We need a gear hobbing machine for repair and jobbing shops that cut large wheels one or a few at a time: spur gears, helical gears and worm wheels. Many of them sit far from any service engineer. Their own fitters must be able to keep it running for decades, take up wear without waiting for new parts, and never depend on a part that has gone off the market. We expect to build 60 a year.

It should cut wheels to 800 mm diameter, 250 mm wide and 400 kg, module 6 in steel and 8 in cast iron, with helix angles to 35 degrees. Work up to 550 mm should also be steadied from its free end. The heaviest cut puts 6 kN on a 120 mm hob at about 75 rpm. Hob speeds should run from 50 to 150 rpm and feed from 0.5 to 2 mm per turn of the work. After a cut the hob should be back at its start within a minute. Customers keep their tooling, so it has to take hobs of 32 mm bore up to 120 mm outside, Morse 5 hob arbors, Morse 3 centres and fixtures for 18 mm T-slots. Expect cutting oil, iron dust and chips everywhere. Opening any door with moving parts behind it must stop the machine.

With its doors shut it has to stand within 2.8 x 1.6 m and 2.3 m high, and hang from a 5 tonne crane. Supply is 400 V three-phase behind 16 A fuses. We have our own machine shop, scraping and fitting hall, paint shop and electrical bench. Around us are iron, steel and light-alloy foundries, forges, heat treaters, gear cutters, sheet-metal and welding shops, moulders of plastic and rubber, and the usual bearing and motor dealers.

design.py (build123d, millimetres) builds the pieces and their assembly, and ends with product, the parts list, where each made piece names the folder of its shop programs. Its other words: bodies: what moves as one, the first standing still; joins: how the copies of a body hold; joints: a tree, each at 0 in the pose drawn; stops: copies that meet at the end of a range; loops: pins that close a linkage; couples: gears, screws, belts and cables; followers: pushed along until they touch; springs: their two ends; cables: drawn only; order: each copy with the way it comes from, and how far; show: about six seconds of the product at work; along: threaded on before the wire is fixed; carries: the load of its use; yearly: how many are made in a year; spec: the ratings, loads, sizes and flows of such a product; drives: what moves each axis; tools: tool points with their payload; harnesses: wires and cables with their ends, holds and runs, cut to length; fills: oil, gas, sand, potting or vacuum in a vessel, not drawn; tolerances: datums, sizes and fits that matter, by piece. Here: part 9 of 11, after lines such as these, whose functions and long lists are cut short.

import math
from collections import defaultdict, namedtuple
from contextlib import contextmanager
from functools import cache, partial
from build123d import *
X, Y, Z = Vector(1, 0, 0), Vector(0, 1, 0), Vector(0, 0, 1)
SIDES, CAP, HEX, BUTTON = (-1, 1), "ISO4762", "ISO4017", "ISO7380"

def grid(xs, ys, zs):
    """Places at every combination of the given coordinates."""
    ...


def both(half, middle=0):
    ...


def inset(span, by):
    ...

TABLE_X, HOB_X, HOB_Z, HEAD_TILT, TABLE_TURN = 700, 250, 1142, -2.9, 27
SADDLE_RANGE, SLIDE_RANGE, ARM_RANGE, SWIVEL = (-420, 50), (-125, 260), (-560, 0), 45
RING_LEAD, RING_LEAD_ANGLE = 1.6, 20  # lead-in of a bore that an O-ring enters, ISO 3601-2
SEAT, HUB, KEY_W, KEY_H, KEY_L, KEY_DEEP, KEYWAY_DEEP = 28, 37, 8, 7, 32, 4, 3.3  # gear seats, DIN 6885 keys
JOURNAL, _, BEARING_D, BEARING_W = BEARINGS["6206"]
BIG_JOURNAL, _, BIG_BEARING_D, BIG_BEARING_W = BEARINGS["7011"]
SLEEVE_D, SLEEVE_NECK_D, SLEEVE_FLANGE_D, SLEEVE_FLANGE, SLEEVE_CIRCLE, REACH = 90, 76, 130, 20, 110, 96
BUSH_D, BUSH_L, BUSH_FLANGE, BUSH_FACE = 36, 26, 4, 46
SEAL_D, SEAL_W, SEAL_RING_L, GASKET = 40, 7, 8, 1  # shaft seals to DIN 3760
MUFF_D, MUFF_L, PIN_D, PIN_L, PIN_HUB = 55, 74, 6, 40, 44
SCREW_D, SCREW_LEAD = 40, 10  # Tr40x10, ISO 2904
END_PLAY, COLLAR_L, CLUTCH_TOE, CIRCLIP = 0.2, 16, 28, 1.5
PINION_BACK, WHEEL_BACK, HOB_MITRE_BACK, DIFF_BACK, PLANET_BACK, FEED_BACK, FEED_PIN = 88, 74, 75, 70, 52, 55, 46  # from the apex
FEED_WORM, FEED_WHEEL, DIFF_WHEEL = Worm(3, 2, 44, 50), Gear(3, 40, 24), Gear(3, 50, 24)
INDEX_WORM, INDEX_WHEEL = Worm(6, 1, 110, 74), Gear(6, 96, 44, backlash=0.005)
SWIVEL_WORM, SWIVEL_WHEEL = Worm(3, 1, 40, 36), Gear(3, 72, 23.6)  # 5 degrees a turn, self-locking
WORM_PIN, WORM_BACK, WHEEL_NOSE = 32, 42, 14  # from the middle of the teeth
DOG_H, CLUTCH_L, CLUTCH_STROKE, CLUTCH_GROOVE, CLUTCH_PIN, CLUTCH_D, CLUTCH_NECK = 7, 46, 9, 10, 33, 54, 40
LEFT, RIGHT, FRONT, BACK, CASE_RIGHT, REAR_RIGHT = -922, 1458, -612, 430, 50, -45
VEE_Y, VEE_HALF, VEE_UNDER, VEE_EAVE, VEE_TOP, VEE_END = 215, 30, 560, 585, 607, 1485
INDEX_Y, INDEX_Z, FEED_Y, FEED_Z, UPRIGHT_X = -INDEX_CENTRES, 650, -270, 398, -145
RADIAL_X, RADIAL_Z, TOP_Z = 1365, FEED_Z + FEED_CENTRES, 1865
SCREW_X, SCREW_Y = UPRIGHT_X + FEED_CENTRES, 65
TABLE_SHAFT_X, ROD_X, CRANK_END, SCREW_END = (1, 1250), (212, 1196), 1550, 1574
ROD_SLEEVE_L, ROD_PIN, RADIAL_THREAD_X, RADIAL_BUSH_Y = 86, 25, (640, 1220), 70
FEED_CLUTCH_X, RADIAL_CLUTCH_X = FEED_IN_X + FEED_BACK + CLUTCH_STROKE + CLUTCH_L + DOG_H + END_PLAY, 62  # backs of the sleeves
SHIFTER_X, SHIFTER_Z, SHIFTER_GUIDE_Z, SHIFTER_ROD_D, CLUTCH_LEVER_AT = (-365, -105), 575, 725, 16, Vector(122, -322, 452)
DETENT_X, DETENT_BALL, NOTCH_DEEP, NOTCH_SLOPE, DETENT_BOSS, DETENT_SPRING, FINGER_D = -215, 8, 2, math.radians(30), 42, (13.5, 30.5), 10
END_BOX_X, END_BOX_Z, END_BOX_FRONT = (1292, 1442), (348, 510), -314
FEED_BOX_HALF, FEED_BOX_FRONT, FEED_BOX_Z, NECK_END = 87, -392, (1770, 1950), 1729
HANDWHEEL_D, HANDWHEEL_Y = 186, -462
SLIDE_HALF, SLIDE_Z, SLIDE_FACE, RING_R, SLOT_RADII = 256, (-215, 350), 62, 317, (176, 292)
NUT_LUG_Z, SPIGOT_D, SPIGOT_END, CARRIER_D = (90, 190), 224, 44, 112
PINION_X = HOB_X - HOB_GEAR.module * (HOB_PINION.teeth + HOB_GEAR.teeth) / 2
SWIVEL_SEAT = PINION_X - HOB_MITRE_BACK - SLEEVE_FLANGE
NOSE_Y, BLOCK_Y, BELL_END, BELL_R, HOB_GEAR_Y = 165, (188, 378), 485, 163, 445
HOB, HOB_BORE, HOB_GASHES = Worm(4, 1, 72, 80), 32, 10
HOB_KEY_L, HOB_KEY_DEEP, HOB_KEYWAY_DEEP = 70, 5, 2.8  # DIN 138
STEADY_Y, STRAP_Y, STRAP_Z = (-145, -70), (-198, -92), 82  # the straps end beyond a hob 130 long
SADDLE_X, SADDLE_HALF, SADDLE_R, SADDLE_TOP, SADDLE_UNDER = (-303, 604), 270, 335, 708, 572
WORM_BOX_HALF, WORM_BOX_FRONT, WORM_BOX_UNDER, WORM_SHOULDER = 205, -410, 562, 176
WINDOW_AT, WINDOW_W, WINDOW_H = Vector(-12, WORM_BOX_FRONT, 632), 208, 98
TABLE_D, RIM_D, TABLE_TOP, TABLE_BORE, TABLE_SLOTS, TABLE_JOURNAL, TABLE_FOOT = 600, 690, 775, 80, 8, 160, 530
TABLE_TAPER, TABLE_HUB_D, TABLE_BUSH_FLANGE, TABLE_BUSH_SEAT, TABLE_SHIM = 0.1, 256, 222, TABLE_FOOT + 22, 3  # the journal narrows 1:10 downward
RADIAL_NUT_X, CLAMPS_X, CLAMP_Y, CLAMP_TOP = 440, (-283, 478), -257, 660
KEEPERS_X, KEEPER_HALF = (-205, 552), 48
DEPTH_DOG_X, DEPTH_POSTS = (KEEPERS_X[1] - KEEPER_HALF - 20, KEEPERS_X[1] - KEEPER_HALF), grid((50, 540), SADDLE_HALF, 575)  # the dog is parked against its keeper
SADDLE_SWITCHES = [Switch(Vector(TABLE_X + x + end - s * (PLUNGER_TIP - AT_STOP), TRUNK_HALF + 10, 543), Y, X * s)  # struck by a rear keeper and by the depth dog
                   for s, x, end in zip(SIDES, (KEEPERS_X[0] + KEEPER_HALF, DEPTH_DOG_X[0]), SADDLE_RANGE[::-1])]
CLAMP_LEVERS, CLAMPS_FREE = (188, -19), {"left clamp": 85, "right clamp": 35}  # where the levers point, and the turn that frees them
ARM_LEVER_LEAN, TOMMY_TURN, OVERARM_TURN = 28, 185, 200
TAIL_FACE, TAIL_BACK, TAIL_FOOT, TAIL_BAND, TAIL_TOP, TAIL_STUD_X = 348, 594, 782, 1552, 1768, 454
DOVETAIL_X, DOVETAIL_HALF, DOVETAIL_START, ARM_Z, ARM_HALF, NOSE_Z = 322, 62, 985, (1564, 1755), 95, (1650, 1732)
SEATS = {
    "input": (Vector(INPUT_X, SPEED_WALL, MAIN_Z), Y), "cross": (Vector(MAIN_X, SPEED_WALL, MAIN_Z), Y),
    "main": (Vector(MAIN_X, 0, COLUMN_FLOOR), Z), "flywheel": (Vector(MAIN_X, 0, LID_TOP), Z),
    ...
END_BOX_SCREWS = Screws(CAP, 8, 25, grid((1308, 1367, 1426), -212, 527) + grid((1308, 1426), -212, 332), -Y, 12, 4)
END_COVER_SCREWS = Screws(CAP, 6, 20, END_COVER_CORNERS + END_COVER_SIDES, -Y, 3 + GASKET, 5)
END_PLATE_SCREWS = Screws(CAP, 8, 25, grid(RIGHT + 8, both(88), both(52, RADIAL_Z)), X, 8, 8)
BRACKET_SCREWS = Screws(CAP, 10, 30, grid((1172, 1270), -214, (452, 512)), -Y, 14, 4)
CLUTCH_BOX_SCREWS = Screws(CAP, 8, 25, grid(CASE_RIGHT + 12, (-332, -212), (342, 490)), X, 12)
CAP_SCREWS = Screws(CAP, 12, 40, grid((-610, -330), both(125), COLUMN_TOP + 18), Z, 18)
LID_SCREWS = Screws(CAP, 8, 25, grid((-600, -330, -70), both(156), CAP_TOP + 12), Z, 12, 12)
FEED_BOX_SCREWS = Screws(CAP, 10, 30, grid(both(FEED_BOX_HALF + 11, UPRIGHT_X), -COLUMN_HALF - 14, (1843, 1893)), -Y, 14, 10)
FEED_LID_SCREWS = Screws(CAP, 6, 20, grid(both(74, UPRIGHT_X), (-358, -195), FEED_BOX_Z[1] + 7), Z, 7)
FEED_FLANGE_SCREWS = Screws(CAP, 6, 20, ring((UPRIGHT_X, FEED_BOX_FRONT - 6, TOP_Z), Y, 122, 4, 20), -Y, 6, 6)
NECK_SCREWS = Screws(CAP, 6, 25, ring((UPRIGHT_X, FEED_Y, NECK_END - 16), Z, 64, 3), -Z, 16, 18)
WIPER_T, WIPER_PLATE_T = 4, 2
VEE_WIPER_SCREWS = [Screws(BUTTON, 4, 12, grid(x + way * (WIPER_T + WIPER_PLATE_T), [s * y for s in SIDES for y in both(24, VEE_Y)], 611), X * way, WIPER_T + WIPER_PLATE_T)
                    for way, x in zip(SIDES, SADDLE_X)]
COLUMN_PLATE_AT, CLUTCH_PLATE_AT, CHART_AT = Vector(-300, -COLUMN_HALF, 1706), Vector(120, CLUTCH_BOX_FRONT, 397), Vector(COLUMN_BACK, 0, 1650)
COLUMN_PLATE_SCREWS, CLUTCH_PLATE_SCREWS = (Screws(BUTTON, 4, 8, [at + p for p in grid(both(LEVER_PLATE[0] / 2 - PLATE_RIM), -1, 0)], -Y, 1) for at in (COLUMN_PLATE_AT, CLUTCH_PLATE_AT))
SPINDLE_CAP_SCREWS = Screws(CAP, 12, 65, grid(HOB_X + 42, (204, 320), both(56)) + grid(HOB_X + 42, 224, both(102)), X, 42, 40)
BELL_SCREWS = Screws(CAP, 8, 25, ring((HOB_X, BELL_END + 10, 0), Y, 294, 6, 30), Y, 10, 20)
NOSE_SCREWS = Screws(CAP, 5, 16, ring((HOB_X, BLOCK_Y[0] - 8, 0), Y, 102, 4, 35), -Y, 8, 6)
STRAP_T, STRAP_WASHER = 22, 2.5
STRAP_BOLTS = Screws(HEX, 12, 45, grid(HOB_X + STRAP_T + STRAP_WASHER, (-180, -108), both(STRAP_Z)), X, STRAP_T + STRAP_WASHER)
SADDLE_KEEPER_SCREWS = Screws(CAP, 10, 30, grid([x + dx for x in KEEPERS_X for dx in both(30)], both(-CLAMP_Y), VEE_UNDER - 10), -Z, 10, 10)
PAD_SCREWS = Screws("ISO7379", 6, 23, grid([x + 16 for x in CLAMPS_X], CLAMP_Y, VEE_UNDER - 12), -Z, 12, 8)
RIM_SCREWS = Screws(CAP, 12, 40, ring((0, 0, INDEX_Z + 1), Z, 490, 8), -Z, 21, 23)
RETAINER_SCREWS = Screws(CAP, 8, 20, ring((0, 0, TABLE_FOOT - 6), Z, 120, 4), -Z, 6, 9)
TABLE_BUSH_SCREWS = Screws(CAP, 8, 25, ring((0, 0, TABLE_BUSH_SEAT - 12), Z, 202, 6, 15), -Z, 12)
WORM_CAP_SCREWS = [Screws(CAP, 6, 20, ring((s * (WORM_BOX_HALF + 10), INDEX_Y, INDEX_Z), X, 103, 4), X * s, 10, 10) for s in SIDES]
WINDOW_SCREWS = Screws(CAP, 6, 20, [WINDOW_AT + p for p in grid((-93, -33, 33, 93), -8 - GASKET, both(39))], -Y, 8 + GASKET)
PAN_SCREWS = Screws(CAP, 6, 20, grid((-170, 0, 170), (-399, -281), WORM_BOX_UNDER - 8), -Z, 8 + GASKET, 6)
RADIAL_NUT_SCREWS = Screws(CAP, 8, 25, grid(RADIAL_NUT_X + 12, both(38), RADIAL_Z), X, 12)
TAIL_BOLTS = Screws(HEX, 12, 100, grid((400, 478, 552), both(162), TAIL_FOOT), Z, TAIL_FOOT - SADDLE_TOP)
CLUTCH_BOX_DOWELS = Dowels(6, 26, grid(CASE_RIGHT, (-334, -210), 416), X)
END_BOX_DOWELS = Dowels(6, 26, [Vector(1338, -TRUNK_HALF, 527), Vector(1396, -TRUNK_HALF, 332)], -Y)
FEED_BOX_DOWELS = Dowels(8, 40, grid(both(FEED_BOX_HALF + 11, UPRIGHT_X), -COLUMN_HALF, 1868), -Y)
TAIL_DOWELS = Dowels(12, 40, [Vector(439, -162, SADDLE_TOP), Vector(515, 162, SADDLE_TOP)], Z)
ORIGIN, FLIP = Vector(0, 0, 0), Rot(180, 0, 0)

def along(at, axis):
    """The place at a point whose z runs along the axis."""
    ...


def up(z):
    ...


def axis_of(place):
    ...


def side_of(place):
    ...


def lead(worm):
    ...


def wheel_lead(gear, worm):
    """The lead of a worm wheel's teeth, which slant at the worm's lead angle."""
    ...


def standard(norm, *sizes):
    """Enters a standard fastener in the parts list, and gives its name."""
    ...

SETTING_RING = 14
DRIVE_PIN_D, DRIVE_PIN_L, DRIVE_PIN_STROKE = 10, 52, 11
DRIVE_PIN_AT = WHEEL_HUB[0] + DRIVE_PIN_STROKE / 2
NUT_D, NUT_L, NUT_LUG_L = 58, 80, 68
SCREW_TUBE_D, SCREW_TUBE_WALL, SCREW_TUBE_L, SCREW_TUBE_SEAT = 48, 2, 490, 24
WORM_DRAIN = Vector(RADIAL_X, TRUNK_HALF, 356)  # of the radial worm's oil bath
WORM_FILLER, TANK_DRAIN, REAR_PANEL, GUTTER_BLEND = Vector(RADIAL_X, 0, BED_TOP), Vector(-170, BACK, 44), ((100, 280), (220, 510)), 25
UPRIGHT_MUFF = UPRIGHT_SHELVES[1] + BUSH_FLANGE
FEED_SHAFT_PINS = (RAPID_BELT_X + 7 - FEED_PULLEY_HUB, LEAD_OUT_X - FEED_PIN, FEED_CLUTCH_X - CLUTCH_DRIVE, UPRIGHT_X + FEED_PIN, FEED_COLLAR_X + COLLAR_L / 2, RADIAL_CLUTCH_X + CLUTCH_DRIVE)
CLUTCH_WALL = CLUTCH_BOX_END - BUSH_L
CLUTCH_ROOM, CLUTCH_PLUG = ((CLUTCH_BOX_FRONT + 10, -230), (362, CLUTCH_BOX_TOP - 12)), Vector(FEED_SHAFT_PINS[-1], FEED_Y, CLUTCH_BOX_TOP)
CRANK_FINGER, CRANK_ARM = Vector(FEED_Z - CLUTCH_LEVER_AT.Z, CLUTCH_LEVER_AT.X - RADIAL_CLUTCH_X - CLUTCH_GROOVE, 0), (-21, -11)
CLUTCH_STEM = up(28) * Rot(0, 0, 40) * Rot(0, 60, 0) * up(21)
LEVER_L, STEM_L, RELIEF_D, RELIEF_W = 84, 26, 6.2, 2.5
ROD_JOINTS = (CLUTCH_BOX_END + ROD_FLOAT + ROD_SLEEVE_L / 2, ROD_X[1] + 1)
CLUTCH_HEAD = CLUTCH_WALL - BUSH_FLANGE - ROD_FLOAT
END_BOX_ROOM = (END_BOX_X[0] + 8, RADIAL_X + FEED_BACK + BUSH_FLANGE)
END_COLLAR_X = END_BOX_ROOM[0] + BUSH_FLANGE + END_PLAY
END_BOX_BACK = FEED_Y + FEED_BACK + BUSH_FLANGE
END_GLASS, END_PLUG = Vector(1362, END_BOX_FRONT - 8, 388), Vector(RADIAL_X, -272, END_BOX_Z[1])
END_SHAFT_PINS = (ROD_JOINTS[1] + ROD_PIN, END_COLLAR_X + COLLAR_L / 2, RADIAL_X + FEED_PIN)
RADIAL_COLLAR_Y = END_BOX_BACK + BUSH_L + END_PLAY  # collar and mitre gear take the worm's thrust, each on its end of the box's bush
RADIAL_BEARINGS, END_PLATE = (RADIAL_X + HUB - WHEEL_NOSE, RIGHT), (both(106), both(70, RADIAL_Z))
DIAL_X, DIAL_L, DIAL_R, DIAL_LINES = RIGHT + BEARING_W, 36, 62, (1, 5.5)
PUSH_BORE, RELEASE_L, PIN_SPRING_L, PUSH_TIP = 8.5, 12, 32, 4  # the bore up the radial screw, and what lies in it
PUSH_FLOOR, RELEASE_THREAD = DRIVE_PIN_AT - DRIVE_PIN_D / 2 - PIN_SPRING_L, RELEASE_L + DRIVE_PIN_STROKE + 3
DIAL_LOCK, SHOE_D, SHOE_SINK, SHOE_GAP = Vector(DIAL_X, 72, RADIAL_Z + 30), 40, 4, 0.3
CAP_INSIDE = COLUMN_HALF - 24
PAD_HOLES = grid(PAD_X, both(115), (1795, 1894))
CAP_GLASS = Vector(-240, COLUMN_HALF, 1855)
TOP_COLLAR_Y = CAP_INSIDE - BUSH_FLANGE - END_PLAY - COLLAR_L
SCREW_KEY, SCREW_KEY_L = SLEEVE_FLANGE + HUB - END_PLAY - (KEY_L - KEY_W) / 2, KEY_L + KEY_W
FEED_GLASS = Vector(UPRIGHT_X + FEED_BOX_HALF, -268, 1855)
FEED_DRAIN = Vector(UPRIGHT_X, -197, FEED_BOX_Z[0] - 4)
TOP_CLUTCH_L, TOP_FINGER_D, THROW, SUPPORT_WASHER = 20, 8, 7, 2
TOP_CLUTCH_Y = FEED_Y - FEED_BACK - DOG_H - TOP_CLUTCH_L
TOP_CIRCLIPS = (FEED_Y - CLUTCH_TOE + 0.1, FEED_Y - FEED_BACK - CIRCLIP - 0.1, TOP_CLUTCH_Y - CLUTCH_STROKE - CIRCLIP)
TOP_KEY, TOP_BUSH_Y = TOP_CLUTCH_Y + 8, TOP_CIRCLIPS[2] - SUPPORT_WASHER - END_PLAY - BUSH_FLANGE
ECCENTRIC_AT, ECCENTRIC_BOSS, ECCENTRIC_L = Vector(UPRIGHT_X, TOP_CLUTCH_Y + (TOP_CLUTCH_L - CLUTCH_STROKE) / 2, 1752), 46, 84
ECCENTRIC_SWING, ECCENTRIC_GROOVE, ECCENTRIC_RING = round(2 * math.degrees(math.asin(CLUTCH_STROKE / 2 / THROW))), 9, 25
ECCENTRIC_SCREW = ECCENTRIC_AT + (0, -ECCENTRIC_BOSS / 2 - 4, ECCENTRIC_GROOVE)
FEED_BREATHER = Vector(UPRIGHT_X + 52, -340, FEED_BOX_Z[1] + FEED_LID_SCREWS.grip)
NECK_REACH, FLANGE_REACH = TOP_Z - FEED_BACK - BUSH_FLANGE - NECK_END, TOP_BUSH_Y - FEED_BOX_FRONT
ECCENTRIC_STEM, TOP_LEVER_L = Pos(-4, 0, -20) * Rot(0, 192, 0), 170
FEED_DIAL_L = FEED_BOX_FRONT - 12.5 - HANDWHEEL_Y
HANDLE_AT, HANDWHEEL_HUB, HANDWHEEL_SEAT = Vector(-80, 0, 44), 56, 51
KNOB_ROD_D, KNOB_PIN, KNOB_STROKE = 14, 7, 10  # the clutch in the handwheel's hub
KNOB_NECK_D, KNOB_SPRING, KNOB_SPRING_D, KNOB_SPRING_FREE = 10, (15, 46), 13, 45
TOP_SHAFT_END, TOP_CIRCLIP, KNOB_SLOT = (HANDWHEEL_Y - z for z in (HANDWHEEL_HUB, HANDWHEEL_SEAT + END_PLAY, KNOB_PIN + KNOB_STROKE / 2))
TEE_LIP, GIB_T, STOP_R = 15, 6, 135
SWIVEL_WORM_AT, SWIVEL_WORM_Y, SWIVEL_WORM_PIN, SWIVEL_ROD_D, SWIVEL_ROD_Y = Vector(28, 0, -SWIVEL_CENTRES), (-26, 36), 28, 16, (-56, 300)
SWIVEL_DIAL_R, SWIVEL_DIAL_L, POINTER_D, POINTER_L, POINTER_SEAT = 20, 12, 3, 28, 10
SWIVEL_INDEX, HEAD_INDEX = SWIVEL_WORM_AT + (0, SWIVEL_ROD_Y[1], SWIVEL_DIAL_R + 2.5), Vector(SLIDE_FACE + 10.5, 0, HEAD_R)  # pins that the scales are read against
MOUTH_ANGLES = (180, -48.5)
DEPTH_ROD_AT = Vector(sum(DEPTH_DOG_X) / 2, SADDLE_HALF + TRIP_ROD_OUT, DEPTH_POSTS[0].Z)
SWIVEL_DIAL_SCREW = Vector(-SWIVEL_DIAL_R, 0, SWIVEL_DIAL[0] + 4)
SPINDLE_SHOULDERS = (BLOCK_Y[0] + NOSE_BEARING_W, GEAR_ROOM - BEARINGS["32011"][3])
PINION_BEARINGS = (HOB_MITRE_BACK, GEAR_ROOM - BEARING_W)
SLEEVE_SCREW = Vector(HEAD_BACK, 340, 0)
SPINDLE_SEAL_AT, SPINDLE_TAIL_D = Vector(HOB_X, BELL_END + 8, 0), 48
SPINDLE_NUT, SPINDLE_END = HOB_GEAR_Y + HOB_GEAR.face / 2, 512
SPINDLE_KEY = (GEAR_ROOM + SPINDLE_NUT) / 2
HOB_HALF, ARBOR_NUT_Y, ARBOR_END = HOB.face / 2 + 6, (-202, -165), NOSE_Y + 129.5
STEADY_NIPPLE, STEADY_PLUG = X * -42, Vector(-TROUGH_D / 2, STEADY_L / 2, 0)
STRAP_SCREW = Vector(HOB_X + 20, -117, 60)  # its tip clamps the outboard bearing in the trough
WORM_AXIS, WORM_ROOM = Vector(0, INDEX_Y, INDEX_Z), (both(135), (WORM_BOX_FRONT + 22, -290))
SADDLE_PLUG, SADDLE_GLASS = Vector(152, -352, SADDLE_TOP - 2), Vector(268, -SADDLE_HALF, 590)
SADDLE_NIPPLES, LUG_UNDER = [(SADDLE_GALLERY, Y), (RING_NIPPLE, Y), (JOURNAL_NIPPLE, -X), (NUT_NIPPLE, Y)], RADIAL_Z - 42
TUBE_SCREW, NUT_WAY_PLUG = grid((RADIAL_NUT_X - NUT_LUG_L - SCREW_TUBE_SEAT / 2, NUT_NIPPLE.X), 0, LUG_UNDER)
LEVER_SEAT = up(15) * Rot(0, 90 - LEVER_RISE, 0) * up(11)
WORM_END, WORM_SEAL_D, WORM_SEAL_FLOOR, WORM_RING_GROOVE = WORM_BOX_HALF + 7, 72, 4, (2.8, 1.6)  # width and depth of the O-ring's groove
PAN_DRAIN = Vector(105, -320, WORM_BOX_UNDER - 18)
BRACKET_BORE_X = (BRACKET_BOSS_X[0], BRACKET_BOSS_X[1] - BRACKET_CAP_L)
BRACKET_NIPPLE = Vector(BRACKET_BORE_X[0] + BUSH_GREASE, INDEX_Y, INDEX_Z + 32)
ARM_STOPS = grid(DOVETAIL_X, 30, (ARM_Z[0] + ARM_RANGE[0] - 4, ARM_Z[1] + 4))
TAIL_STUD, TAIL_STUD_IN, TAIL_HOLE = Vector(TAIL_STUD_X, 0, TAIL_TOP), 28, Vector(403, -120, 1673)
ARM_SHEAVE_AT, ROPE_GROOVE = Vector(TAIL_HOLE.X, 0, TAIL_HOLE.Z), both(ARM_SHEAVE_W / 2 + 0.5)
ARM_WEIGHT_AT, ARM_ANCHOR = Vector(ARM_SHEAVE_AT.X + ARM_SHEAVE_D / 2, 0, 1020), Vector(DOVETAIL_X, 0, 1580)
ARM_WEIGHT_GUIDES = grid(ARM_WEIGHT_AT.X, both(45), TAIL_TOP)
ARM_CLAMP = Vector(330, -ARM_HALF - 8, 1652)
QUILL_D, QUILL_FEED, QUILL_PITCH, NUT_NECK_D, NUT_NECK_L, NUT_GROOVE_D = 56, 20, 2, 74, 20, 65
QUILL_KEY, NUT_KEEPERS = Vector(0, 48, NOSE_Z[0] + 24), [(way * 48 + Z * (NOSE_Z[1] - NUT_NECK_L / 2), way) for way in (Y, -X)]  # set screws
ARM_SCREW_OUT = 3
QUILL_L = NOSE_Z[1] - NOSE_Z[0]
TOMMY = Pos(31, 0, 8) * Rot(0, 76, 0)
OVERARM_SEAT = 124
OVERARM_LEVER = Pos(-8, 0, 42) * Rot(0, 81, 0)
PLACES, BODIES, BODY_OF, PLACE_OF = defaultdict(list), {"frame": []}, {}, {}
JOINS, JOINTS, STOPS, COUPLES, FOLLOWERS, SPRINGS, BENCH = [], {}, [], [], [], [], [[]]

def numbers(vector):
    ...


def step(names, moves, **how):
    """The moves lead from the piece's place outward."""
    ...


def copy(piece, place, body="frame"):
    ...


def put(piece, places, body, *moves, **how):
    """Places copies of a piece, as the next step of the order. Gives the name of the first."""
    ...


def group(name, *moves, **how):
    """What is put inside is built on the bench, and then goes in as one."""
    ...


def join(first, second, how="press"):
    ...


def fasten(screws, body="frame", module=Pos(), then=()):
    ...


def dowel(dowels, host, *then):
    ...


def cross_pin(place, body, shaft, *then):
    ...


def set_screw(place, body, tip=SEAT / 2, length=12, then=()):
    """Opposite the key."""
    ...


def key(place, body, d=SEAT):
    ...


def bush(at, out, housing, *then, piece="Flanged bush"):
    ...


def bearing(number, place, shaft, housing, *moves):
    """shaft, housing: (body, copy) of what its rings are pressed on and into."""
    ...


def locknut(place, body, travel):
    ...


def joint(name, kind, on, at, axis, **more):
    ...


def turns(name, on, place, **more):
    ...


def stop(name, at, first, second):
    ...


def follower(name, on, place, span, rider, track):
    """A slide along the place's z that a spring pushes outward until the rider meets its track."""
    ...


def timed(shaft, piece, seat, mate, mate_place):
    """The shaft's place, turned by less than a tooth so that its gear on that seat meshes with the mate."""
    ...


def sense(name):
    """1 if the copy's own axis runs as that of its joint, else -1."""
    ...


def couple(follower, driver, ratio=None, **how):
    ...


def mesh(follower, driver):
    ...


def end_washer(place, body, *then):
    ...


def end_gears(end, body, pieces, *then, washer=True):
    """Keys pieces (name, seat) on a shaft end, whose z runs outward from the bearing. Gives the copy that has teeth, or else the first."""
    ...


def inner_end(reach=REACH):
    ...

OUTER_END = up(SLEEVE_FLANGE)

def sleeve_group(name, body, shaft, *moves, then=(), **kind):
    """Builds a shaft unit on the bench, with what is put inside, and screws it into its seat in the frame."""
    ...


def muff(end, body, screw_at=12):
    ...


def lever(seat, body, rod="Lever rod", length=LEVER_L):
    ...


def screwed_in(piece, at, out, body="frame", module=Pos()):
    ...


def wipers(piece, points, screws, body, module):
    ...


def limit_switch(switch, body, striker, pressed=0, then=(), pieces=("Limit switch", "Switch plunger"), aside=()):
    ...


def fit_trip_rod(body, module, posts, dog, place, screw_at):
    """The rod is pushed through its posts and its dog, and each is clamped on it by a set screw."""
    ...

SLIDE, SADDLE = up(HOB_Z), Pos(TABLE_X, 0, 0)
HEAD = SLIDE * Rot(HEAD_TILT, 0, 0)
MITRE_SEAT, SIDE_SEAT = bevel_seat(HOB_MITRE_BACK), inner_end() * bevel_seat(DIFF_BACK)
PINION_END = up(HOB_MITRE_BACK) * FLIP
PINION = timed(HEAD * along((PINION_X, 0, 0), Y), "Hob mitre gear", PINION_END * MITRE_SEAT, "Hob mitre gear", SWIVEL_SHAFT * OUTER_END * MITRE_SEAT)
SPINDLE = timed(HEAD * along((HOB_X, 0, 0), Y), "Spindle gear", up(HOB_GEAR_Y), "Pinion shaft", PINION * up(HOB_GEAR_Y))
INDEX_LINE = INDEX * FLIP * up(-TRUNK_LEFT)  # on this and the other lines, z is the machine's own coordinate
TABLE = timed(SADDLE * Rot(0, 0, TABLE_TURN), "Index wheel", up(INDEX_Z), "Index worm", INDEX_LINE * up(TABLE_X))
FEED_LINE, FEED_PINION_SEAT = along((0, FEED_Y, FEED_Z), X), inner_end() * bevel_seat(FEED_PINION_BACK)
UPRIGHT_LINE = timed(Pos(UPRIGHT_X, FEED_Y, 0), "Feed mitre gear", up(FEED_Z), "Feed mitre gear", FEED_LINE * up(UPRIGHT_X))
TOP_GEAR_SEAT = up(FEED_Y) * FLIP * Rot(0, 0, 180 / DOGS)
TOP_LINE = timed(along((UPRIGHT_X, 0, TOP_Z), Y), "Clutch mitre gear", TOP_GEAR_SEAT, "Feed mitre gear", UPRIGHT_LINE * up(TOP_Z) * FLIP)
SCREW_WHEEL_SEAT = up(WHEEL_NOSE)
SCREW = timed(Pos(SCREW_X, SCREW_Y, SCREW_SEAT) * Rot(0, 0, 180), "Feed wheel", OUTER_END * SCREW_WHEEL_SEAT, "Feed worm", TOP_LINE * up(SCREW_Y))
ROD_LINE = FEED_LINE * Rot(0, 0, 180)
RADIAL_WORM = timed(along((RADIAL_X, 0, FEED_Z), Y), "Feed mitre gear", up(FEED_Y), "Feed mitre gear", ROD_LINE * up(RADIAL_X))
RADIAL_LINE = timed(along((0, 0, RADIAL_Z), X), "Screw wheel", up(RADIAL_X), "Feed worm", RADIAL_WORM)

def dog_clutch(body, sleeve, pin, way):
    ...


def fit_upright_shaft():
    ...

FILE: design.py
def fit_handwheel(place, shaft):
    rod = put("Knob rod", place, "handwheel knob", Y * -70)
    foot, head = (place * up(z) for z in KNOB_SPRING)
    spring = put("Knob spring", foot, "top worm", Y * -70)
    join(put("Knob bush", head, "top worm", Y * -40), shaft)
    SPRINGS.append({"copy": spring, "from": ["top worm", numbers(head.position)], "to": ["handwheel knob", numbers(foot.position)]})
    pin = cross_pin(place * up(KNOB_PIN), "handwheel knob", rod)
    put("Handwheel", place, "handwheel", Y * -85)
    put("Circlip", TOP_LINE * up(TOP_CIRCLIP - CIRCLIP), "top worm", Y * -30)
    put("Handle", place * Pos(HANDLE_AT), "handwheel", Y * -20)
    put("Ball knob", place * up(HANDWHEEL_HUB + 8), "handwheel knob", Y * -20)
    turns("handwheel", "top worm", place, holds_by="hand")
    joint("handwheel knob", "slide", "top worm", place.position, -Y, range=[0, KNOB_STROKE])
    for end in (0, KNOB_STROKE):
        stop("handwheel knob", end, pin, shaft)

def fit_top_shaft():
    """The top worm shaft with its clutch, and the lever under the feed box that throws the vertical feed in and out."""
    with group("top worm shaft", Y * -580):
        shaft = put("Top worm shaft", TOP_LINE, "top worm")
        put("Circlip", TOP_LINE * up(TOP_CIRCLIPS[0]), "top worm", Y * -230)
        gear = put("Clutch mitre gear", TOP_LINE * TOP_GEAR_SEAT, "top clutch gear", Y * -240)
        put("Circlip", TOP_LINE * up(TOP_CIRCLIPS[1]), "top worm", Y * -200)
        key(TOP_LINE * up(TOP_KEY), "top worm")
        sleeve = put("Top clutch sleeve", TOP_LINE * up(TOP_CLUTCH_Y), "top clutch", Y * -200)
        clip = put("Circlip", TOP_LINE * up(TOP_CIRCLIPS[2]), "top worm", Y * -170)
        put("Support washer", TOP_LINE * up(TOP_CIRCLIPS[2] - SUPPORT_WASHER), "top worm", Y * -170)
    with group("handwheel flange", Y * -160):
        flange = put("Handwheel flange", along((UPRIGHT_X, FEED_BOX_FRONT, TOP_Z), -Y), "frame")
        bush((UPRIGHT_X, TOP_BUSH_Y, TOP_Z), Y, flange)
        join(put("Rod seal", PLACE_OF[flange] * up(12 - SEAL_W), "frame", Y * -12), flange)
    fasten(FEED_FLANGE_SCREWS)
    place = Pos(ECCENTRIC_AT) * Rot(0, 0, ECCENTRIC_SWING / 2)
    with group("clutch eccentric", Z * -100):
        eccentric = put("Clutch eccentric", place, "top lever")
        finger = put(standard("ISO2338", TOP_FINGER_D, 30), place * Pos(THROW, 0, ECCENTRIC_L - 23), "top lever", Z * 30)
        join(finger, eccentric)
        washer = put("Eccentric spring washer", place * FLIP, "frame", Z * 100)
        put("Eccentric O-ring", place * up(ECCENTRIC_RING), "top lever", Z * 75)
    put(standard("ISO4026", 6, 20), along(ECCENTRIC_SCREW - Y * 4, -Y), "frame", Y * -25)
    lever(place * ECCENTRIC_STEM, "top lever", "Top lever rod", TOP_LEVER_L)
    turns("top worm", "frame", TOP_LINE)
    turns("top clutch gear", "frame", TOP_LINE * up(FEED_Y))
    turns("top lever", "frame", place * FLIP, range=[0, ECCENTRIC_SWING], holds_by=[washer, eccentric])
    joint("top clutch", "slide", "top worm", PLACE_OF[sleeve].position, -Y, range=[0, CLUTCH_STROKE])
    for end, other in ((0, gear), (CLUTCH_STROKE, clip)):
        stop("top clutch", end, sleeve, other)
    couple(sleeve, finger, CLUTCH_STROKE / ECCENTRIC_SWING)
    couple(gear, sleeve, 1, drive="top worm")
    return shaft, gear


def fit_cap(nut):
    with group("column cap", Z * 700):
        cap = put("Column cap", Pos(), "frame")
        seats = ("vertical screw", "Vertical screw-1"), ("frame", cap)
        bearing("7206", SCREW * up(-REACH), *seats, Z * -20)
        put("Sleeve spacer", SCREW * up(BEARING_W - REACH), "vertical screw", Z * 200)
        bearing("7206", SCREW * up(SLEEVE_FLANGE - BEARING_W), *seats, Z * 120)
        wheel = put("Feed wheel", SCREW * OUTER_END * SCREW_WHEEL_SEAT, "vertical screw", X * -60, Z * 110)
        screw = put("Vertical screw", SCREW, "vertical screw", Z * -160)
        put("Key", SCREW * Pos(SEAT / 2 - KEY_DEEP, 0, SCREW_KEY - KEY_W / 2), "vertical screw", Z * 45)
        end_washer(SCREW * OUTER_END * up(HUB), "vertical screw")
    fasten(CAP_SCREWS)
    upright = fit_upright_shaft()
    with group("feed box", Z * 160):
        put("Feed box", Pos(), "frame")
        neck = put("Neck bearing", Pos(UPRIGHT_X, FEED_Y, NECK_END), "frame", Z * -85)
        fasten(NECK_SCREWS)
        bush((UPRIGHT_X, FEED_Y, NECK_END + NECK_REACH), Z, neck)
        join(put("Rod seal", PLACE_OF[neck] * up(SEAL_W - 34) * FLIP, "frame", Z * -12), neck)
        screwed_in("Sight glass", FEED_GLASS, X)
        screwed_in("Oil plug", FEED_DRAIN, -Z)
    dowel(FEED_BOX_DOWELS, cap)
    fasten(FEED_BOX_SCREWS)
    lower = put("Feed mitre gear", UPRIGHT_LINE * up(TOP_Z) * FLIP, "upright shaft", Z * 150)
    cross_pin(UPRIGHT_LINE * up(TOP_Z - FEED_PIN), "upright shaft", upright, Y * 50, Z * 150)
    set_screw(UPRIGHT_LINE * up(UPRIGHT_MUFF + MUFF_L - 12), "upright shaft")  # tightened once the shaft hangs on its mitre gear: the gap in the muff takes up the lengths
    bush((UPRIGHT_X, CAP_INSIDE, TOP_Z), -Y, cap)
    worm = put("Feed worm", TOP_LINE * up(SCREW_Y), "top worm", X * -20, Z * 110)
    put("Collar", TOP_LINE * up(TOP_COLLAR_Y), "top worm", Z * 100)
    shaft, upper = fit_top_shaft()
    for y in (SCREW_Y + WORM_PIN, TOP_COLLAR_Y + COLLAR_L / 2):
        cross_pin(TOP_LINE * up(y), "top worm", shaft)
    dial, handwheel = (TOP_LINE * up(y) * FLIP for y in (HANDWHEEL_Y + FEED_DIAL_L, HANDWHEEL_Y))
    put("Feed dial", dial, "top worm", Y * -140)
    set_screw(dial * up(20), "top worm", length=30, then=[side_of(dial) * -10])
    fit_handwheel(handwheel, shaft)
    screwed_in("Sight glass", CAP_GLASS, Y)
    put(standard("ISO4026", 12, 60), along(PAD_HOLES[-1] + X * 40, X), "frame", X * 25)
    put("Feed box gasket", Pos(), "frame", Z * 20)
    put("Feed box lid", Pos(), "frame", Z * 20)
    fasten(FEED_LID_SCREWS)
    screwed_in("Oil nipple", FEED_BREATHER, Z)
    join(put("Oil riser", Pos(), "frame", Z * 1550), "Oil distributor-1")
    put("Cap lid", Pos(), "frame", Z * 30)
    fasten(LID_SCREWS)
    top = along(*SEATS["flywheel"])
    with sleeve_group("flywheel", "main shaft", top, Z * 180):
        muff(top * inner_end(), "main shaft")
    end_gears(top * OUTER_END, "main shaft", [("Flywheel", Pos())])
    turns("vertical screw", "frame", SCREW)
    couple(screw, nut, -360 / SCREW_LEAD)
    mesh(worm, wheel)
    mesh(lower, upper)


def fit_saddle():
    with group("saddle", Z * 300):
        saddle = put("Saddle", SADDLE, "saddle")
        nut = put("Feed nut", SADDLE * along((RADIAL_NUT_X, 0, RADIAL_Z), X) * Rot(0, 0, 90), "saddle", X * NUT_L)
        fasten(RADIAL_NUT_SCREWS, "saddle", SADDLE)
        screwed_in(standard("ISO4026", 8, 12), NUT_WAY_PLUG, -Z, "saddle", SADDLE)
        put("Table shim", SADDLE * up(TABLE_BUSH_SEAT - TABLE_SHIM), "saddle", Z * -40)
        put("Table bush", SADDLE * up(TABLE_FOOT) * Rot(0, 0, 180), "saddle", Z * -180)
        fasten(TABLE_BUSH_SCREWS, "saddle", SADDLE)
        with group("table", Z * 190):
            put("Table", TABLE * up(TABLE_TOP), "table")
            wheel = put("Index wheel", TABLE * up(INDEX_Z), "table", Z * -150)
            fasten(RIM_SCREWS, "table", TABLE)
        # the worm is screwed into the wheel's throat, thin end first
        worm = put("Index worm", INDEX_LINE * up(TABLE_X), "index worm", X * -150, X * -290, lead=round(lead(INDEX_WORM), 3), at=numbers(INDEX_LINE.position))
        for s, screws in zip(SIDES, WORM_CAP_SCREWS):
            end = SADDLE * along(WORM_AXIS, X * s)
            bearing("7011", end * up(WORM_SHOULDER), ("index worm", worm), ("saddle", saddle), X * s * 40)
            put("Worm shim", end * up(WORM_SHOULDER + BIG_BEARING_W), "saddle", X * s * 25, Y * -150)
            join(put("Spline wiper", INDEX_LINE * up(TABLE_X + s * (WORM_END + WIPER_T / 2)), "index worm", X * s * 20), worm, "glue")
            with group(f"{'right' if s > 0 else 'left'} worm cap", X * s * 25, Y * -150):
                cap = put("Worm cap" if s > 0 else "Long worm cap", end * up(WORM_BOX_HALF), "saddle")
                join(put("Worm seal", end * up(WORM_BOX_HALF + WORM_SEAL_FLOOR - SEAL_W), "saddle", X * s * -20), cap)
                put("Worm cap O-ring", end * up(WORM_BOX_HALF - RING_LEAD - WORM_RING_GROOVE[0] / 2), "saddle", in_place="opened")
            fasten(screws, "saddle", SADDLE)
        put("Table retainer", TABLE * up(TABLE_FOOT), "table", Z * -20)
        fasten(RETAINER_SCREWS, "table", TABLE)
        put("Screw tube", SADDLE * along((RADIAL_NUT_X - NUT_LUG_L - 1, 0, RADIAL_Z), -X), "saddle", X * -30, Z * -80)
        put(standard("ISO4026", 8, 12), SADDLE * along((TUBE_SCREW.X, 0, RADIAL_Z - SCREW_TUBE_D / 2 - 12), -Z), "saddle", Z * -25)
        put("Pan gasket", SADDLE, "saddle", Z * -20)
        put("Worm pan", SADDLE, "saddle", Z * -20)
        fasten(PAN_SCREWS, "saddle", SADDLE)
        screwed_in("Oil plug", PAN_DRAIN, -Z, "saddle", SADDLE)
        window = SADDLE * Location(Plane(WINDOW_AT, x_dir=X, z_dir=-Y))
        for piece, height in (("Window gasket", 0), ("Window pane", GASKET), ("Window frame", GASKET + 3)):
            put(piece, window * up(height), "saddle", Y * -20)
        fasten(WINDOW_SCREWS, "saddle", SADDLE)
        screwed_in("Oil plug", SADDLE_PLUG, Z, "saddle", SADDLE)
        screwed_in("Sight glass", SADDLE_GLASS, -Y, "saddle", SADDLE)
        for at, out in SADDLE_NIPPLES:
            screwed_in("Oil nipple", at, out, "saddle", SADDLE)
        for screws, x in zip(VEE_WIPER_SCREWS, SADDLE_X):
            wipers("Vee wiper", grid(x, both(VEE_Y), VEE_TOP), screws, "saddle", SADDLE)
    put("Saddle keeper", [SADDLE * Pos(x, 0, VEE_UNDER) * Rot(0, 0, turn) * Pos(0, CLAMP_Y, 0) for x in KEEPERS_X for turn in (0, 180)], "saddle", Z * -30)
    fasten(SADDLE_KEEPER_SCREWS, "saddle", SADDLE)
    put("Clamp pad", [SADDLE * Pos(x, CLAMP_Y, VEE_UNDER) for x in CLAMPS_X], "saddle", Y * -80)
    put("Shoulder screw", [SADDLE * along(seat, -Z) for seat in PAD_SCREWS.seats], "saddle", Z * -35)
    for x, lean, (body, release) in zip(CLAMPS_X, CLAMP_LEVERS, CLAMPS_FREE.items()):
        place = SADDLE * Pos(x, CLAMP_Y, CLAMP_TOP) * Rot(0, 0, lean)
        put("Saddle clamp screw", place, body, Z * 125)
        lever(place * LEVER_SEAT, body)
        joint(body, "screw", "saddle", place.position, Z, pitch=1.75, range=[0, release])
    with group("table shaft", X * 960):
        shaft = put("Table shaft", INDEX_LINE * up(TABLE_SHAFT_X[0]), "index shaft")
        key(INDEX_LINE * up(TABLE_SHAFT_X[0] + 18), "index shaft")
    set_screw(INDEX_LINE * up(TABLE_SHAFT_X[0] + HUB - 12), "index shaft", then=[X * 80])
    with group("shaft bracket", X * 75):
        bracket = put("Shaft bracket", Pos(), "frame")
        bush((BRACKET_BORE_X[0], INDEX_Y, INDEX_Z), -X, bracket, piece="Grooved bush")
        screwed_in("Grease nipple", BRACKET_NIPPLE, Z)
        join(put("Bracket cap", along((BRACKET_BORE_X[1], INDEX_Y, INDEX_Z), X), "frame", X * 20), bracket)
    fasten(BRACKET_SCREWS)
    joint("saddle", "slide", "frame", Vector(TABLE_X, 0, VEE_TOP), X, range=list(SADDLE_RANGE), after=CLAMPS_FREE)
    for end in SADDLE_RANGE:
        stop("saddle", end, saddle, BED)
    dog = fit_trip_rod("saddle", SADDLE, DEPTH_POSTS, "Depth dog", Pos(), DEPTH_ROD_AT)
    for switch, body, striker in zip(SADDLE_SWITCHES, ("outer saddle switch", "inner saddle switch"), ("Saddle keeper-2", dog)):
        limit_switch(switch, body, striker)
    turns("index worm", "saddle", INDEX_LINE * up(TABLE_X))
    turns("table", "saddle", TABLE * up(SADDLE_TOP))
    couple(worm, shaft, sense(shaft))
    mesh(wheel, worm)
    return nut


def fit_radial_screw():
    seat, floor = (RADIAL_LINE * up(RADIAL_X + z) for z in (DRIVE_PIN_AT, PUSH_FLOOR))
    with group("radial screw", X * 850):
        screw = put("Radial screw", RADIAL_LINE * up(RADIAL_X), "radial screw")
        spring = put("Drive pin spring", floor, "radial screw", X * 280)
        pin = put("Drive pin", seat * along(ORIGIN, X), "drive pin", side_of(seat) * 50)
        rod = put("Push rod", seat, "drive pin", X * 250)
        release = put(standard("ISO4026", 10, RELEASE_L), RADIAL_LINE * up(SCREW_END), "release screw", X * 20)
        wheel = put("Screw wheel", RADIAL_LINE * up(RADIAL_X), "radial screw", X * 230)
        seats = ("radial screw", screw), ("frame", "Screw end plate-1")
        with group("screw end plate", X * 190):  # pressed on by the inner ring, with a tube through the empty seat
            put("Screw end plate", Pos(), "frame")
            bearing("7206", RADIAL_LINE * up(RADIAL_BEARINGS[0]), *seats, X * -20)
        put("Screw spacer", RADIAL_LINE * up(RADIAL_BEARINGS[0] + BEARING_W), "radial screw", X * 175)
        bearing("7206", RADIAL_LINE * up(RADIAL_BEARINGS[1]), *seats, X * 120)
        lock = screwed_in("Dial lock screw", DIAL_LOCK, X, "dial lock")
        dial = put("Radial dial", RADIAL_LINE * up(DIAL_X), "radial screw", X * 105)
        for k in range(2):
            put("Locknut KM6", RADIAL_LINE * up(DIAL_X + DIAL_L + 7 * k), "radial screw", X * 70)
    fasten(END_PLATE_SCREWS)
    put("Ball knob", along(DIAL_LOCK + X * STEM_L, X), "dial lock", X * 14)
    locked = 360 * SHOE_GAP / 1.25
    joint("dial lock", "screw", "frame", DIAL_LOCK, X, pitch=1.25, range=[0, locked])
    stop("dial lock", locked, lock, dial)
    joint("release screw", "screw", "radial screw", PLACE_OF[release].position, -X, pitch=1.5, range=[0, 360 * DRIVE_PIN_STROKE / 1.5])
    follower("drive pin", "radial screw", seat, (-DRIVE_PIN_STROKE, 0), rod, release)
    SPRINGS.append({"copy": spring, "from": ["radial screw", numbers(floor.position)], "to": ["drive pin", numbers((floor * up(PIN_SPRING_L)).position)]})
    return screw, wheel


def fit_radial_feed(nut):
    crank_place = along(CLUTCH_LEVER_AT, -Y)
    dowel(CLUTCH_BOX_DOWELS, GEAR_CASE)
    with group("clutch box", X * 90):
        box = put("Clutch box", Pos(), "frame")
        bush((CLUTCH_WALL, FEED_Y, FEED_Z), -X, box)
        clutch_shaft = put("Clutch shaft", ROD_LINE * up(CLUTCH_HEAD) * FLIP, "feed rod", X * -170)
        with group("clutch crank", Y * 36, X * -100):
            crank = put("Clutch crank", crank_place, "radial lever")
            spindle = put("Crank spindle", crank_place, "radial lever", Y * -15)
            finger = put(standard("ISO2338", FINGER_D, 20), crank_place * Pos(CRANK_FINGER) * up(CRANK_ARM[1] - 20), "radial lever", Y * 15)
            join(spindle, crank, "weld")
            join(finger, crank)
        sleeve = put("Clutch sleeve", FEED_LINE * up(RADIAL_CLUTCH_X), "radial clutch", Y * 8, X * -80)
        washer = put("Friction washer", crank_place, "frame", Y * -30)
        hub = put("Clutch lever hub", crank_place, "radial lever", Y * -30)
        cross_pin(crank_place * up(14), "radial lever", spindle)
    fasten(CLUTCH_BOX_SCREWS, then=(X * 160, Y * -250))
    put("Lever plate", along(CLUTCH_PLATE_AT, -Y), "frame", Y * -20)
    fasten(CLUTCH_PLATE_SCREWS)
    lever(crank_place * CLUTCH_STEM, "radial lever", "Knob stem", STEM_L)
    pin = cross_pin(FEED_LINE * up(FEED_SHAFT_PINS[-1]), "feed shaft", "Feed shaft-1", Z * 70, X * 80, Y * -300)
    screwed_in("Oil plug", CLUTCH_PLUG, Z)
    turns("radial lever", "frame", crank_place, range=[0, CLUTCH_STROKE], holds_by=[washer, hub])
    dog_clutch("radial clutch", sleeve, pin, X)
    couple(sleeve, finger, 1)
    put("Rod sleeve", FEED_LINE * up(ROD_JOINTS[0]), "feed rod", X * 50)
    rod = put("Feed rod", FEED_LINE * up(ROD_X[0]), "feed rod", X * 50)
    put("Rod sleeve", FEED_LINE * up(ROD_JOINTS[1]), "feed rod", X * 50)
    bush((RADIAL_X, RADIAL_BUSH_Y, FEED_Z), -Y, BED, Y * -300)
    screw, wheel = fit_radial_screw()
    # the worm is screwed into the wheel's throat, and the end box goes on over its shaft
    with group("radial worm", Y * -70, Y * -260, lead=round(lead(FEED_WORM), 3), at=numbers(RADIAL_WORM.position)):
        worm_shaft = put("Radial worm shaft", RADIAL_WORM, "radial worm")
        put("Collar", RADIAL_WORM * up(RADIAL_COLLAR_Y), "radial worm", Y * 290)
        worm = put("Feed worm", RADIAL_WORM, "radial worm", Y * 125)
        for y in (WORM_PIN, RADIAL_COLLAR_Y + COLLAR_L / 2):
            cross_pin(RADIAL_WORM * up(y), "radial worm", worm_shaft)
    dowel(END_BOX_DOWELS, BED)
    with group("end box", Y * -320):
        box = put("End box", Pos(), "frame")
        for x, out in zip(END_BOX_ROOM, (X, -X)):
            bush((x, FEED_Y, FEED_Z), out, box)
            join(put("Rod seal", along(Vector(x, FEED_Y, FEED_Z) - out * (BUSH_L + 1), -out), "frame", out * -12), box)
        bush((RADIAL_X, END_BOX_BACK, FEED_Z), -Y, box)
    fasten(END_BOX_SCREWS)
    mitre = put("Feed mitre gear", RADIAL_WORM * up(FEED_Y), "radial worm", Y * -110)
    cross_pin(RADIAL_WORM * up(FEED_Y + FEED_PIN), "radial worm", worm_shaft, Z * 20, Y * -130)
    rod_mitre = put("Feed mitre gear", ROD_LINE * up(RADIAL_X), "feed rod", Y * -90)
    put("Collar", FEED_LINE * up(END_COLLAR_X), "feed rod", Y * -80)
    crank_shaft = put("Crank shaft", FEED_LINE * up(RADIAL_X), "feed rod", X * 270)
    pins = [(ROD_JOINTS[0] - ROD_PIN, clutch_shaft)] + [(x, rod) for x in inset(ROD_JOINTS, ROD_PIN)] + [(x, crank_shaft) for x in END_SHAFT_PINS]
    for x, shaft in pins:
        cross_pin((FEED_LINE if x > END_BOX_X[0] else ROD_LINE) * up(x), "feed rod", shaft, Y * -100)
    put("End box gasket", Pos(), "frame", Y * -20)
    put("End box cover", Pos(), "frame", Y * -20)
    fasten(END_COVER_SCREWS)
    screwed_in("Sight glass", END_GLASS, -Y)
    screwed_in("Oil plug", END_PLUG, Z)
    screwed_in("Oil plug", WORM_DRAIN, Y)
    screwed_in(standard("ISO4026", 10, 12), WORM_FILLER, Z)
    for body, place in (("feed rod", FEED_LINE * up(RADIAL_X)), ("radial worm", RADIAL_WORM), ("radial screw", RADIAL_LINE * up(RIGHT))):
        turns(body, "frame", place)
    couple(screw, nut, -360 / SCREW_LEAD)
    mesh(worm, wheel)
    mesh(rod_mitre, mitre)

def fit_quill(arm):
    nose = SADDLE * up(NOSE_Z[0])
    sleeve = put("Centre sleeve", nose * Rot(0, 0, 90), "quill", Z * -160)
    nut = put("Centre nut", nose * up(QUILL_L) * Rot(0, 0, TOMMY_TURN), "centre nut", Z * 95)
    dog = put(standard("ISO4026", 8, 20), SADDLE * along((0, QUILL_D / 2 - KEY_DEEP + 20.5, QUILL_KEY.Z), Y), "arm", Y * 30)
    for at, way in NUT_KEEPERS:
        screwed_in(standard("ISO4026", 8, 12), at - way * 3, way, "arm", SADDLE)
    join(put(standard("ISO2338", 10, 80), PLACE_OF[nut] * TOMMY, "centre nut", axis_of(PLACE_OF[nut] * TOMMY) * 25), nut)
    join(put("Centre", nose * up(-13), "quill", Z * -90), sleeve)
    turns("centre nut", "arm", PLACE_OF[nut])
    joint("quill", "slide", "arm", nose.position, Z, range=[-QUILL_FEED, 0])
    for end, other in ((-QUILL_FEED, dog), (0, arm)):
        stop("quill", end, sleeve, other)
    couple(nut, sleeve, -360 / QUILL_PITCH)


def fit_tailstock():
    dowel(TAIL_DOWELS, "Saddle-1")
    sheave, weight = SADDLE * along(ARM_SHEAVE_AT, Y), SADDLE * Pos(ARM_WEIGHT_AT)
    with group("tailstock column", Z * 100):
        column = put("Tailstock column", SADDLE, "saddle")
        put("Arm sheave", sheave, "arm sheave", X * -170)
        join(put("Sheave axle", sheave, "saddle", Y * 230), column)
        for at in ARM_WEIGHT_GUIDES:
            join(put("Weight guide", SADDLE * along(at, -Z), "saddle", Z * -1070), column)
        with group("arm weight", Z * -350):
            put("Arm weight", weight, "arm weight")
            put("Rope terminal", weight, "arm weight", Z * 30)
        with group("tailstock arm", Z * (DOVETAIL_START - ARM_Z[1] - 1), X * -60):  # from the foot of the dovetail
            arm = put("Tailstock arm", SADDLE, "arm")
            join(put(standard("ISO2338", 12, 40), SADDLE * along(ARM_ANCHOR - X * 23, X), "arm", X * 50), arm)
            fit_quill(arm)
    turns("arm sheave", "saddle", sheave)
    joint("arm weight", "slide", "saddle", weight.position, -Z, range=list(ARM_RANGE))
    COUPLES.append({"follows": "arm weight", "drive": "arm", "ratio": 1, "cable": True})
    fasten(TAIL_BOLTS, "saddle", SADDLE)
    lower_stop = put(standard("ISO2338", 8, 30), SADDLE * along(ARM_STOPS[0] - X * 10, X), "saddle", X * -25)
    clamp = SADDLE * along(ARM_CLAMP - Y * ARM_SCREW_OUT, -Y) * Rot(0, 0, ARM_LEVER_LEAN)
    upper_stop = put(standard("ISO2338", 8, 30), SADDLE * along(ARM_STOPS[1] - X * 10, X), "saddle", X * -25)
    shoe = put("Clamp shoe", SADDLE * Pos(ARM_CLAMP), "arm", Y * -60)
    put("Arm clamp screw", clamp, "arm clamp", Y * -30)
    lever(clamp * LEVER_SEAT, "arm clamp")
    joint("arm", "slide", "saddle", (SADDLE * Pos(TAIL_FACE, 0, ARM_Z[0])).position, Z, range=list(ARM_RANGE), holds_by=[shoe, column], after={"arm clamp": 90})
    joint("arm clamp", "screw", "arm", clamp.position, -Y, pitch=1.75, range=[0, 90])
    for end, pin in zip(ARM_RANGE, (lower_stop, upper_stop)):
        join(pin, column)
        stop("arm", end, arm, pin)
    top = SADDLE * Pos(TAIL_STUD)
    for piece, travel in (("Overarm stud", 40), ("Overarm washer", 160), ("Overarm sleeve", 145)):
        put(piece, top, "saddle", Z * travel)
    nut = put("Overarm nut", top * up(OVERARM_SEAT) * Rot(0, 0, OVERARM_TURN), "saddle", Z * 20)
    join(put("Overarm lever", PLACE_OF[nut] * OVERARM_LEVER, "saddle", axis_of(PLACE_OF[nut] * OVERARM_LEVER) * 35), nut)


def tee_bolt_in(radius, angle):
    """A T-bolt enters the inner slot at its pocket and the outer one at its open end, and is run round to its place."""
    entry = math.copysign(MOUTH_ANGLES[0], angle) if radius == SLOT_RADII[0] else -60
    place = SLIDE * Rot(angle, 0, 0) * along((SLIDE_FACE - TEE_LIP, radius, 0), X)
    put("Tee bolt", place, "head", X * 30, turn={"at": numbers(SLIDE.position), "axis": [1, 0, 0], "angle": entry - angle})
    return place * up(TEE_LIP)


def fit_spindle(head):
    out = axis_of(SPINDLE)
    with group("pinion shaft", out * 460):
        pinion = put("Pinion shaft", PINION * up(HOB_GEAR_Y), "pinion shaft")
        seats = ("pinion shaft", pinion), ("head", head)
        bearing("6206", PINION * up(PINION_BEARINGS[1]), *seats, out * -380)
        put("Pinion spacer", PINION * up(PINION_BEARINGS[0] + BEARING_W), "pinion shaft", out * -365)
        put("Pinion sleeve", HEAD * along((PINION_X, 0, 0), Y), "head", out * -365)
    put(standard("ISO4026", 8, 12), HEAD * along(SLEEVE_SCREW + X * 5, -X), "head", X * -20)
    bearing("6206", PINION * up(PINION_BEARINGS[0]), *seats, out * -55, X * -120)
    mitre = end_gears(PINION * PINION_END, "pinion shaft", [("Hob mitre gear", MITRE_SEAT)], X * -130)
    bore_line = HEAD * along((HOB_X, 0, 0), Y)
    put("Spindle cap", HEAD, "head", X * 50)
    fasten(SPINDLE_CAP_SCREWS, "head", HEAD)
    with group("hob spindle", out * -330, X * 60):
        spindle = put("Hob spindle", SPINDLE, "hob")
        cone, cup = (copy(f"Bearing 32913 {ring}", SPINDLE * up(BLOCK_Y[0]), body) for ring, body in (("inner", "hob"), ("outer", "head")))
        step([cone, cup], [out * 330])
        join(cone, spindle)
    put("Setting ring", SPINDLE * up(SPINDLE_SHOULDERS[1] - SETTING_RING), "hob", out * 135)
    bearing("32011", SPINDLE * up(SPINDLE_SHOULDERS[1]), ("hob", spindle), ("head", head), out * 130)
    put("Spindle key", SPINDLE * Pos(BIG_JOURNAL / 2 - 6, 0, SPINDLE_KEY), "hob", side_of(SPINDLE) * 12)
    gear = put("Spindle gear", SPINDLE * up(HOB_GEAR_Y), "hob", out * 105)
    locknut(SPINDLE * up(SPINDLE_NUT), "hob", 50)
    with group("gear lid", out * 35):
        lid = put("Gear lid", HEAD, "head")
        join(put("Spindle seal", HEAD * along(SPINDLE_SEAL_AT, Y), "head", out * -20), lid)
    fasten(BELL_SCREWS, "head", HEAD)
    with group("nose cover", out * -40):
        cover = put("Nose cover", HEAD, "head")
        join(put("Nose seal", bore_line * up(BLOCK_Y[0] - 1.5) * FLIP, "head", out * 15), cover)
    fasten(NOSE_SCREWS, "head", HEAD)
    turns("pinion shaft", "head", PINION * up(BLOCK_Y[0]))
    turns("hob", "head", SPINDLE * up(BLOCK_Y[0]))
    mesh(pinion, gear)
    return mitre


def fit_hob():
    out = axis_of(SPINDLE)
    put("Hob arbor", SPINDLE, "hob", out * -145, X * 60)
    put("Drawbar", SPINDLE * up(SPINDLE_END), "hob", out * 255)
    put("Hob key", SPINDLE * Pos(HOB_BORE / 2 - HOB_KEY_DEEP, 0, 0), "hob", side_of(SPINDLE) * 12)
    put("Hob", SPINDLE, "hob", out * -245)
    put("Arbor sleeve", SPINDLE * up(ARBOR_NUT_Y[1]), "hob", out * -160)
    with group("outboard bearing", out * -155):
        place = HEAD * Pos(HOB_X, STEADY_Y[0], 0)
        steady = put("Outboard bearing", place, "head")
        join(put("Outboard bush", place * Rot(-90, 0, 0), "head", out * 80), steady)
        screwed_in("Grease nipple", STEADY_NIPPLE, -Y, "head", place)
        screwed_in(standard("ISO4026", 5, 12), STEADY_PLUG + X, -X, "head", place)
    put("Clamp strap", [HEAD * Pos(HOB_X, 0, z) for z in both(STRAP_Z)], "head", X * 30)
    put(standard("ISO7089", 12), [HEAD * along(seat - X * STRAP_WASHER, X) for seat in STRAP_BOLTS.seats], "head", X * 20)
    fasten(STRAP_BOLTS, "head", HEAD)
    put(standard("ISO4026", 6, 20), [HEAD * along(p, X) for p in grid(STRAP_SCREW.X, STRAP_SCREW.Y, both(STRAP_SCREW.Z))], "head", X * 30)
    put("Arbor nut", SPINDLE * up(ARBOR_NUT_Y[0]), "hob", out * -40)


def fit_swivel_gear():
    """The worm holds the head while its T-bolts are slack, and sets its angle."""
    middle = (SWIVEL_SEAT + SPIGOT_END) / 2
    seat, aside, twist = HEAD * along(X * middle, X), SWIVEL_WORM_AT.X - middle, wheel_lead(SWIVEL_WHEEL, SWIVEL_WORM)
    line = timed(SLIDE * along(SWIVEL_WORM_AT, Y), "Swivel worm", Pos(), "Swivel wheel", seat * up(aside) * Rot(0, 0, 360 * aside / twist))
    worm = put("Swivel worm", line, "swivel worm", X * 110)
    shaft = put("Swivel worm shaft", line, "swivel worm", Y * 370)
    outward = X * math.copysign(1, side_of(line).X)
    pin = line * along(Z * SWIVEL_WORM_PIN - outward * 13, outward)
    join(put(standard("ISO2338", PIN_D, 26), pin, "swivel worm", axis_of(pin) * 30, X * 80), shaft)
    wheel = put("Swivel wheel", seat, "head", X * 150, lead=round(twist), at=numbers(seat.position))
    put("Swivel dial", line, "swivel worm", Y * 45)
    put(standard("ISO4026", 5, 12), line * along(SWIVEL_DIAL_SCREW, -X), "swivel worm", side_of(line) * -15)
    join(put(standard("ISO2338", POINTER_D, POINTER_L), SLIDE * along(SWIVEL_INDEX - Y * (POINTER_SEAT - 1), Y), "slide", Y * 25), "Hob slide-1")
    turns("swivel worm", "slide", line)
    return worm, wheel
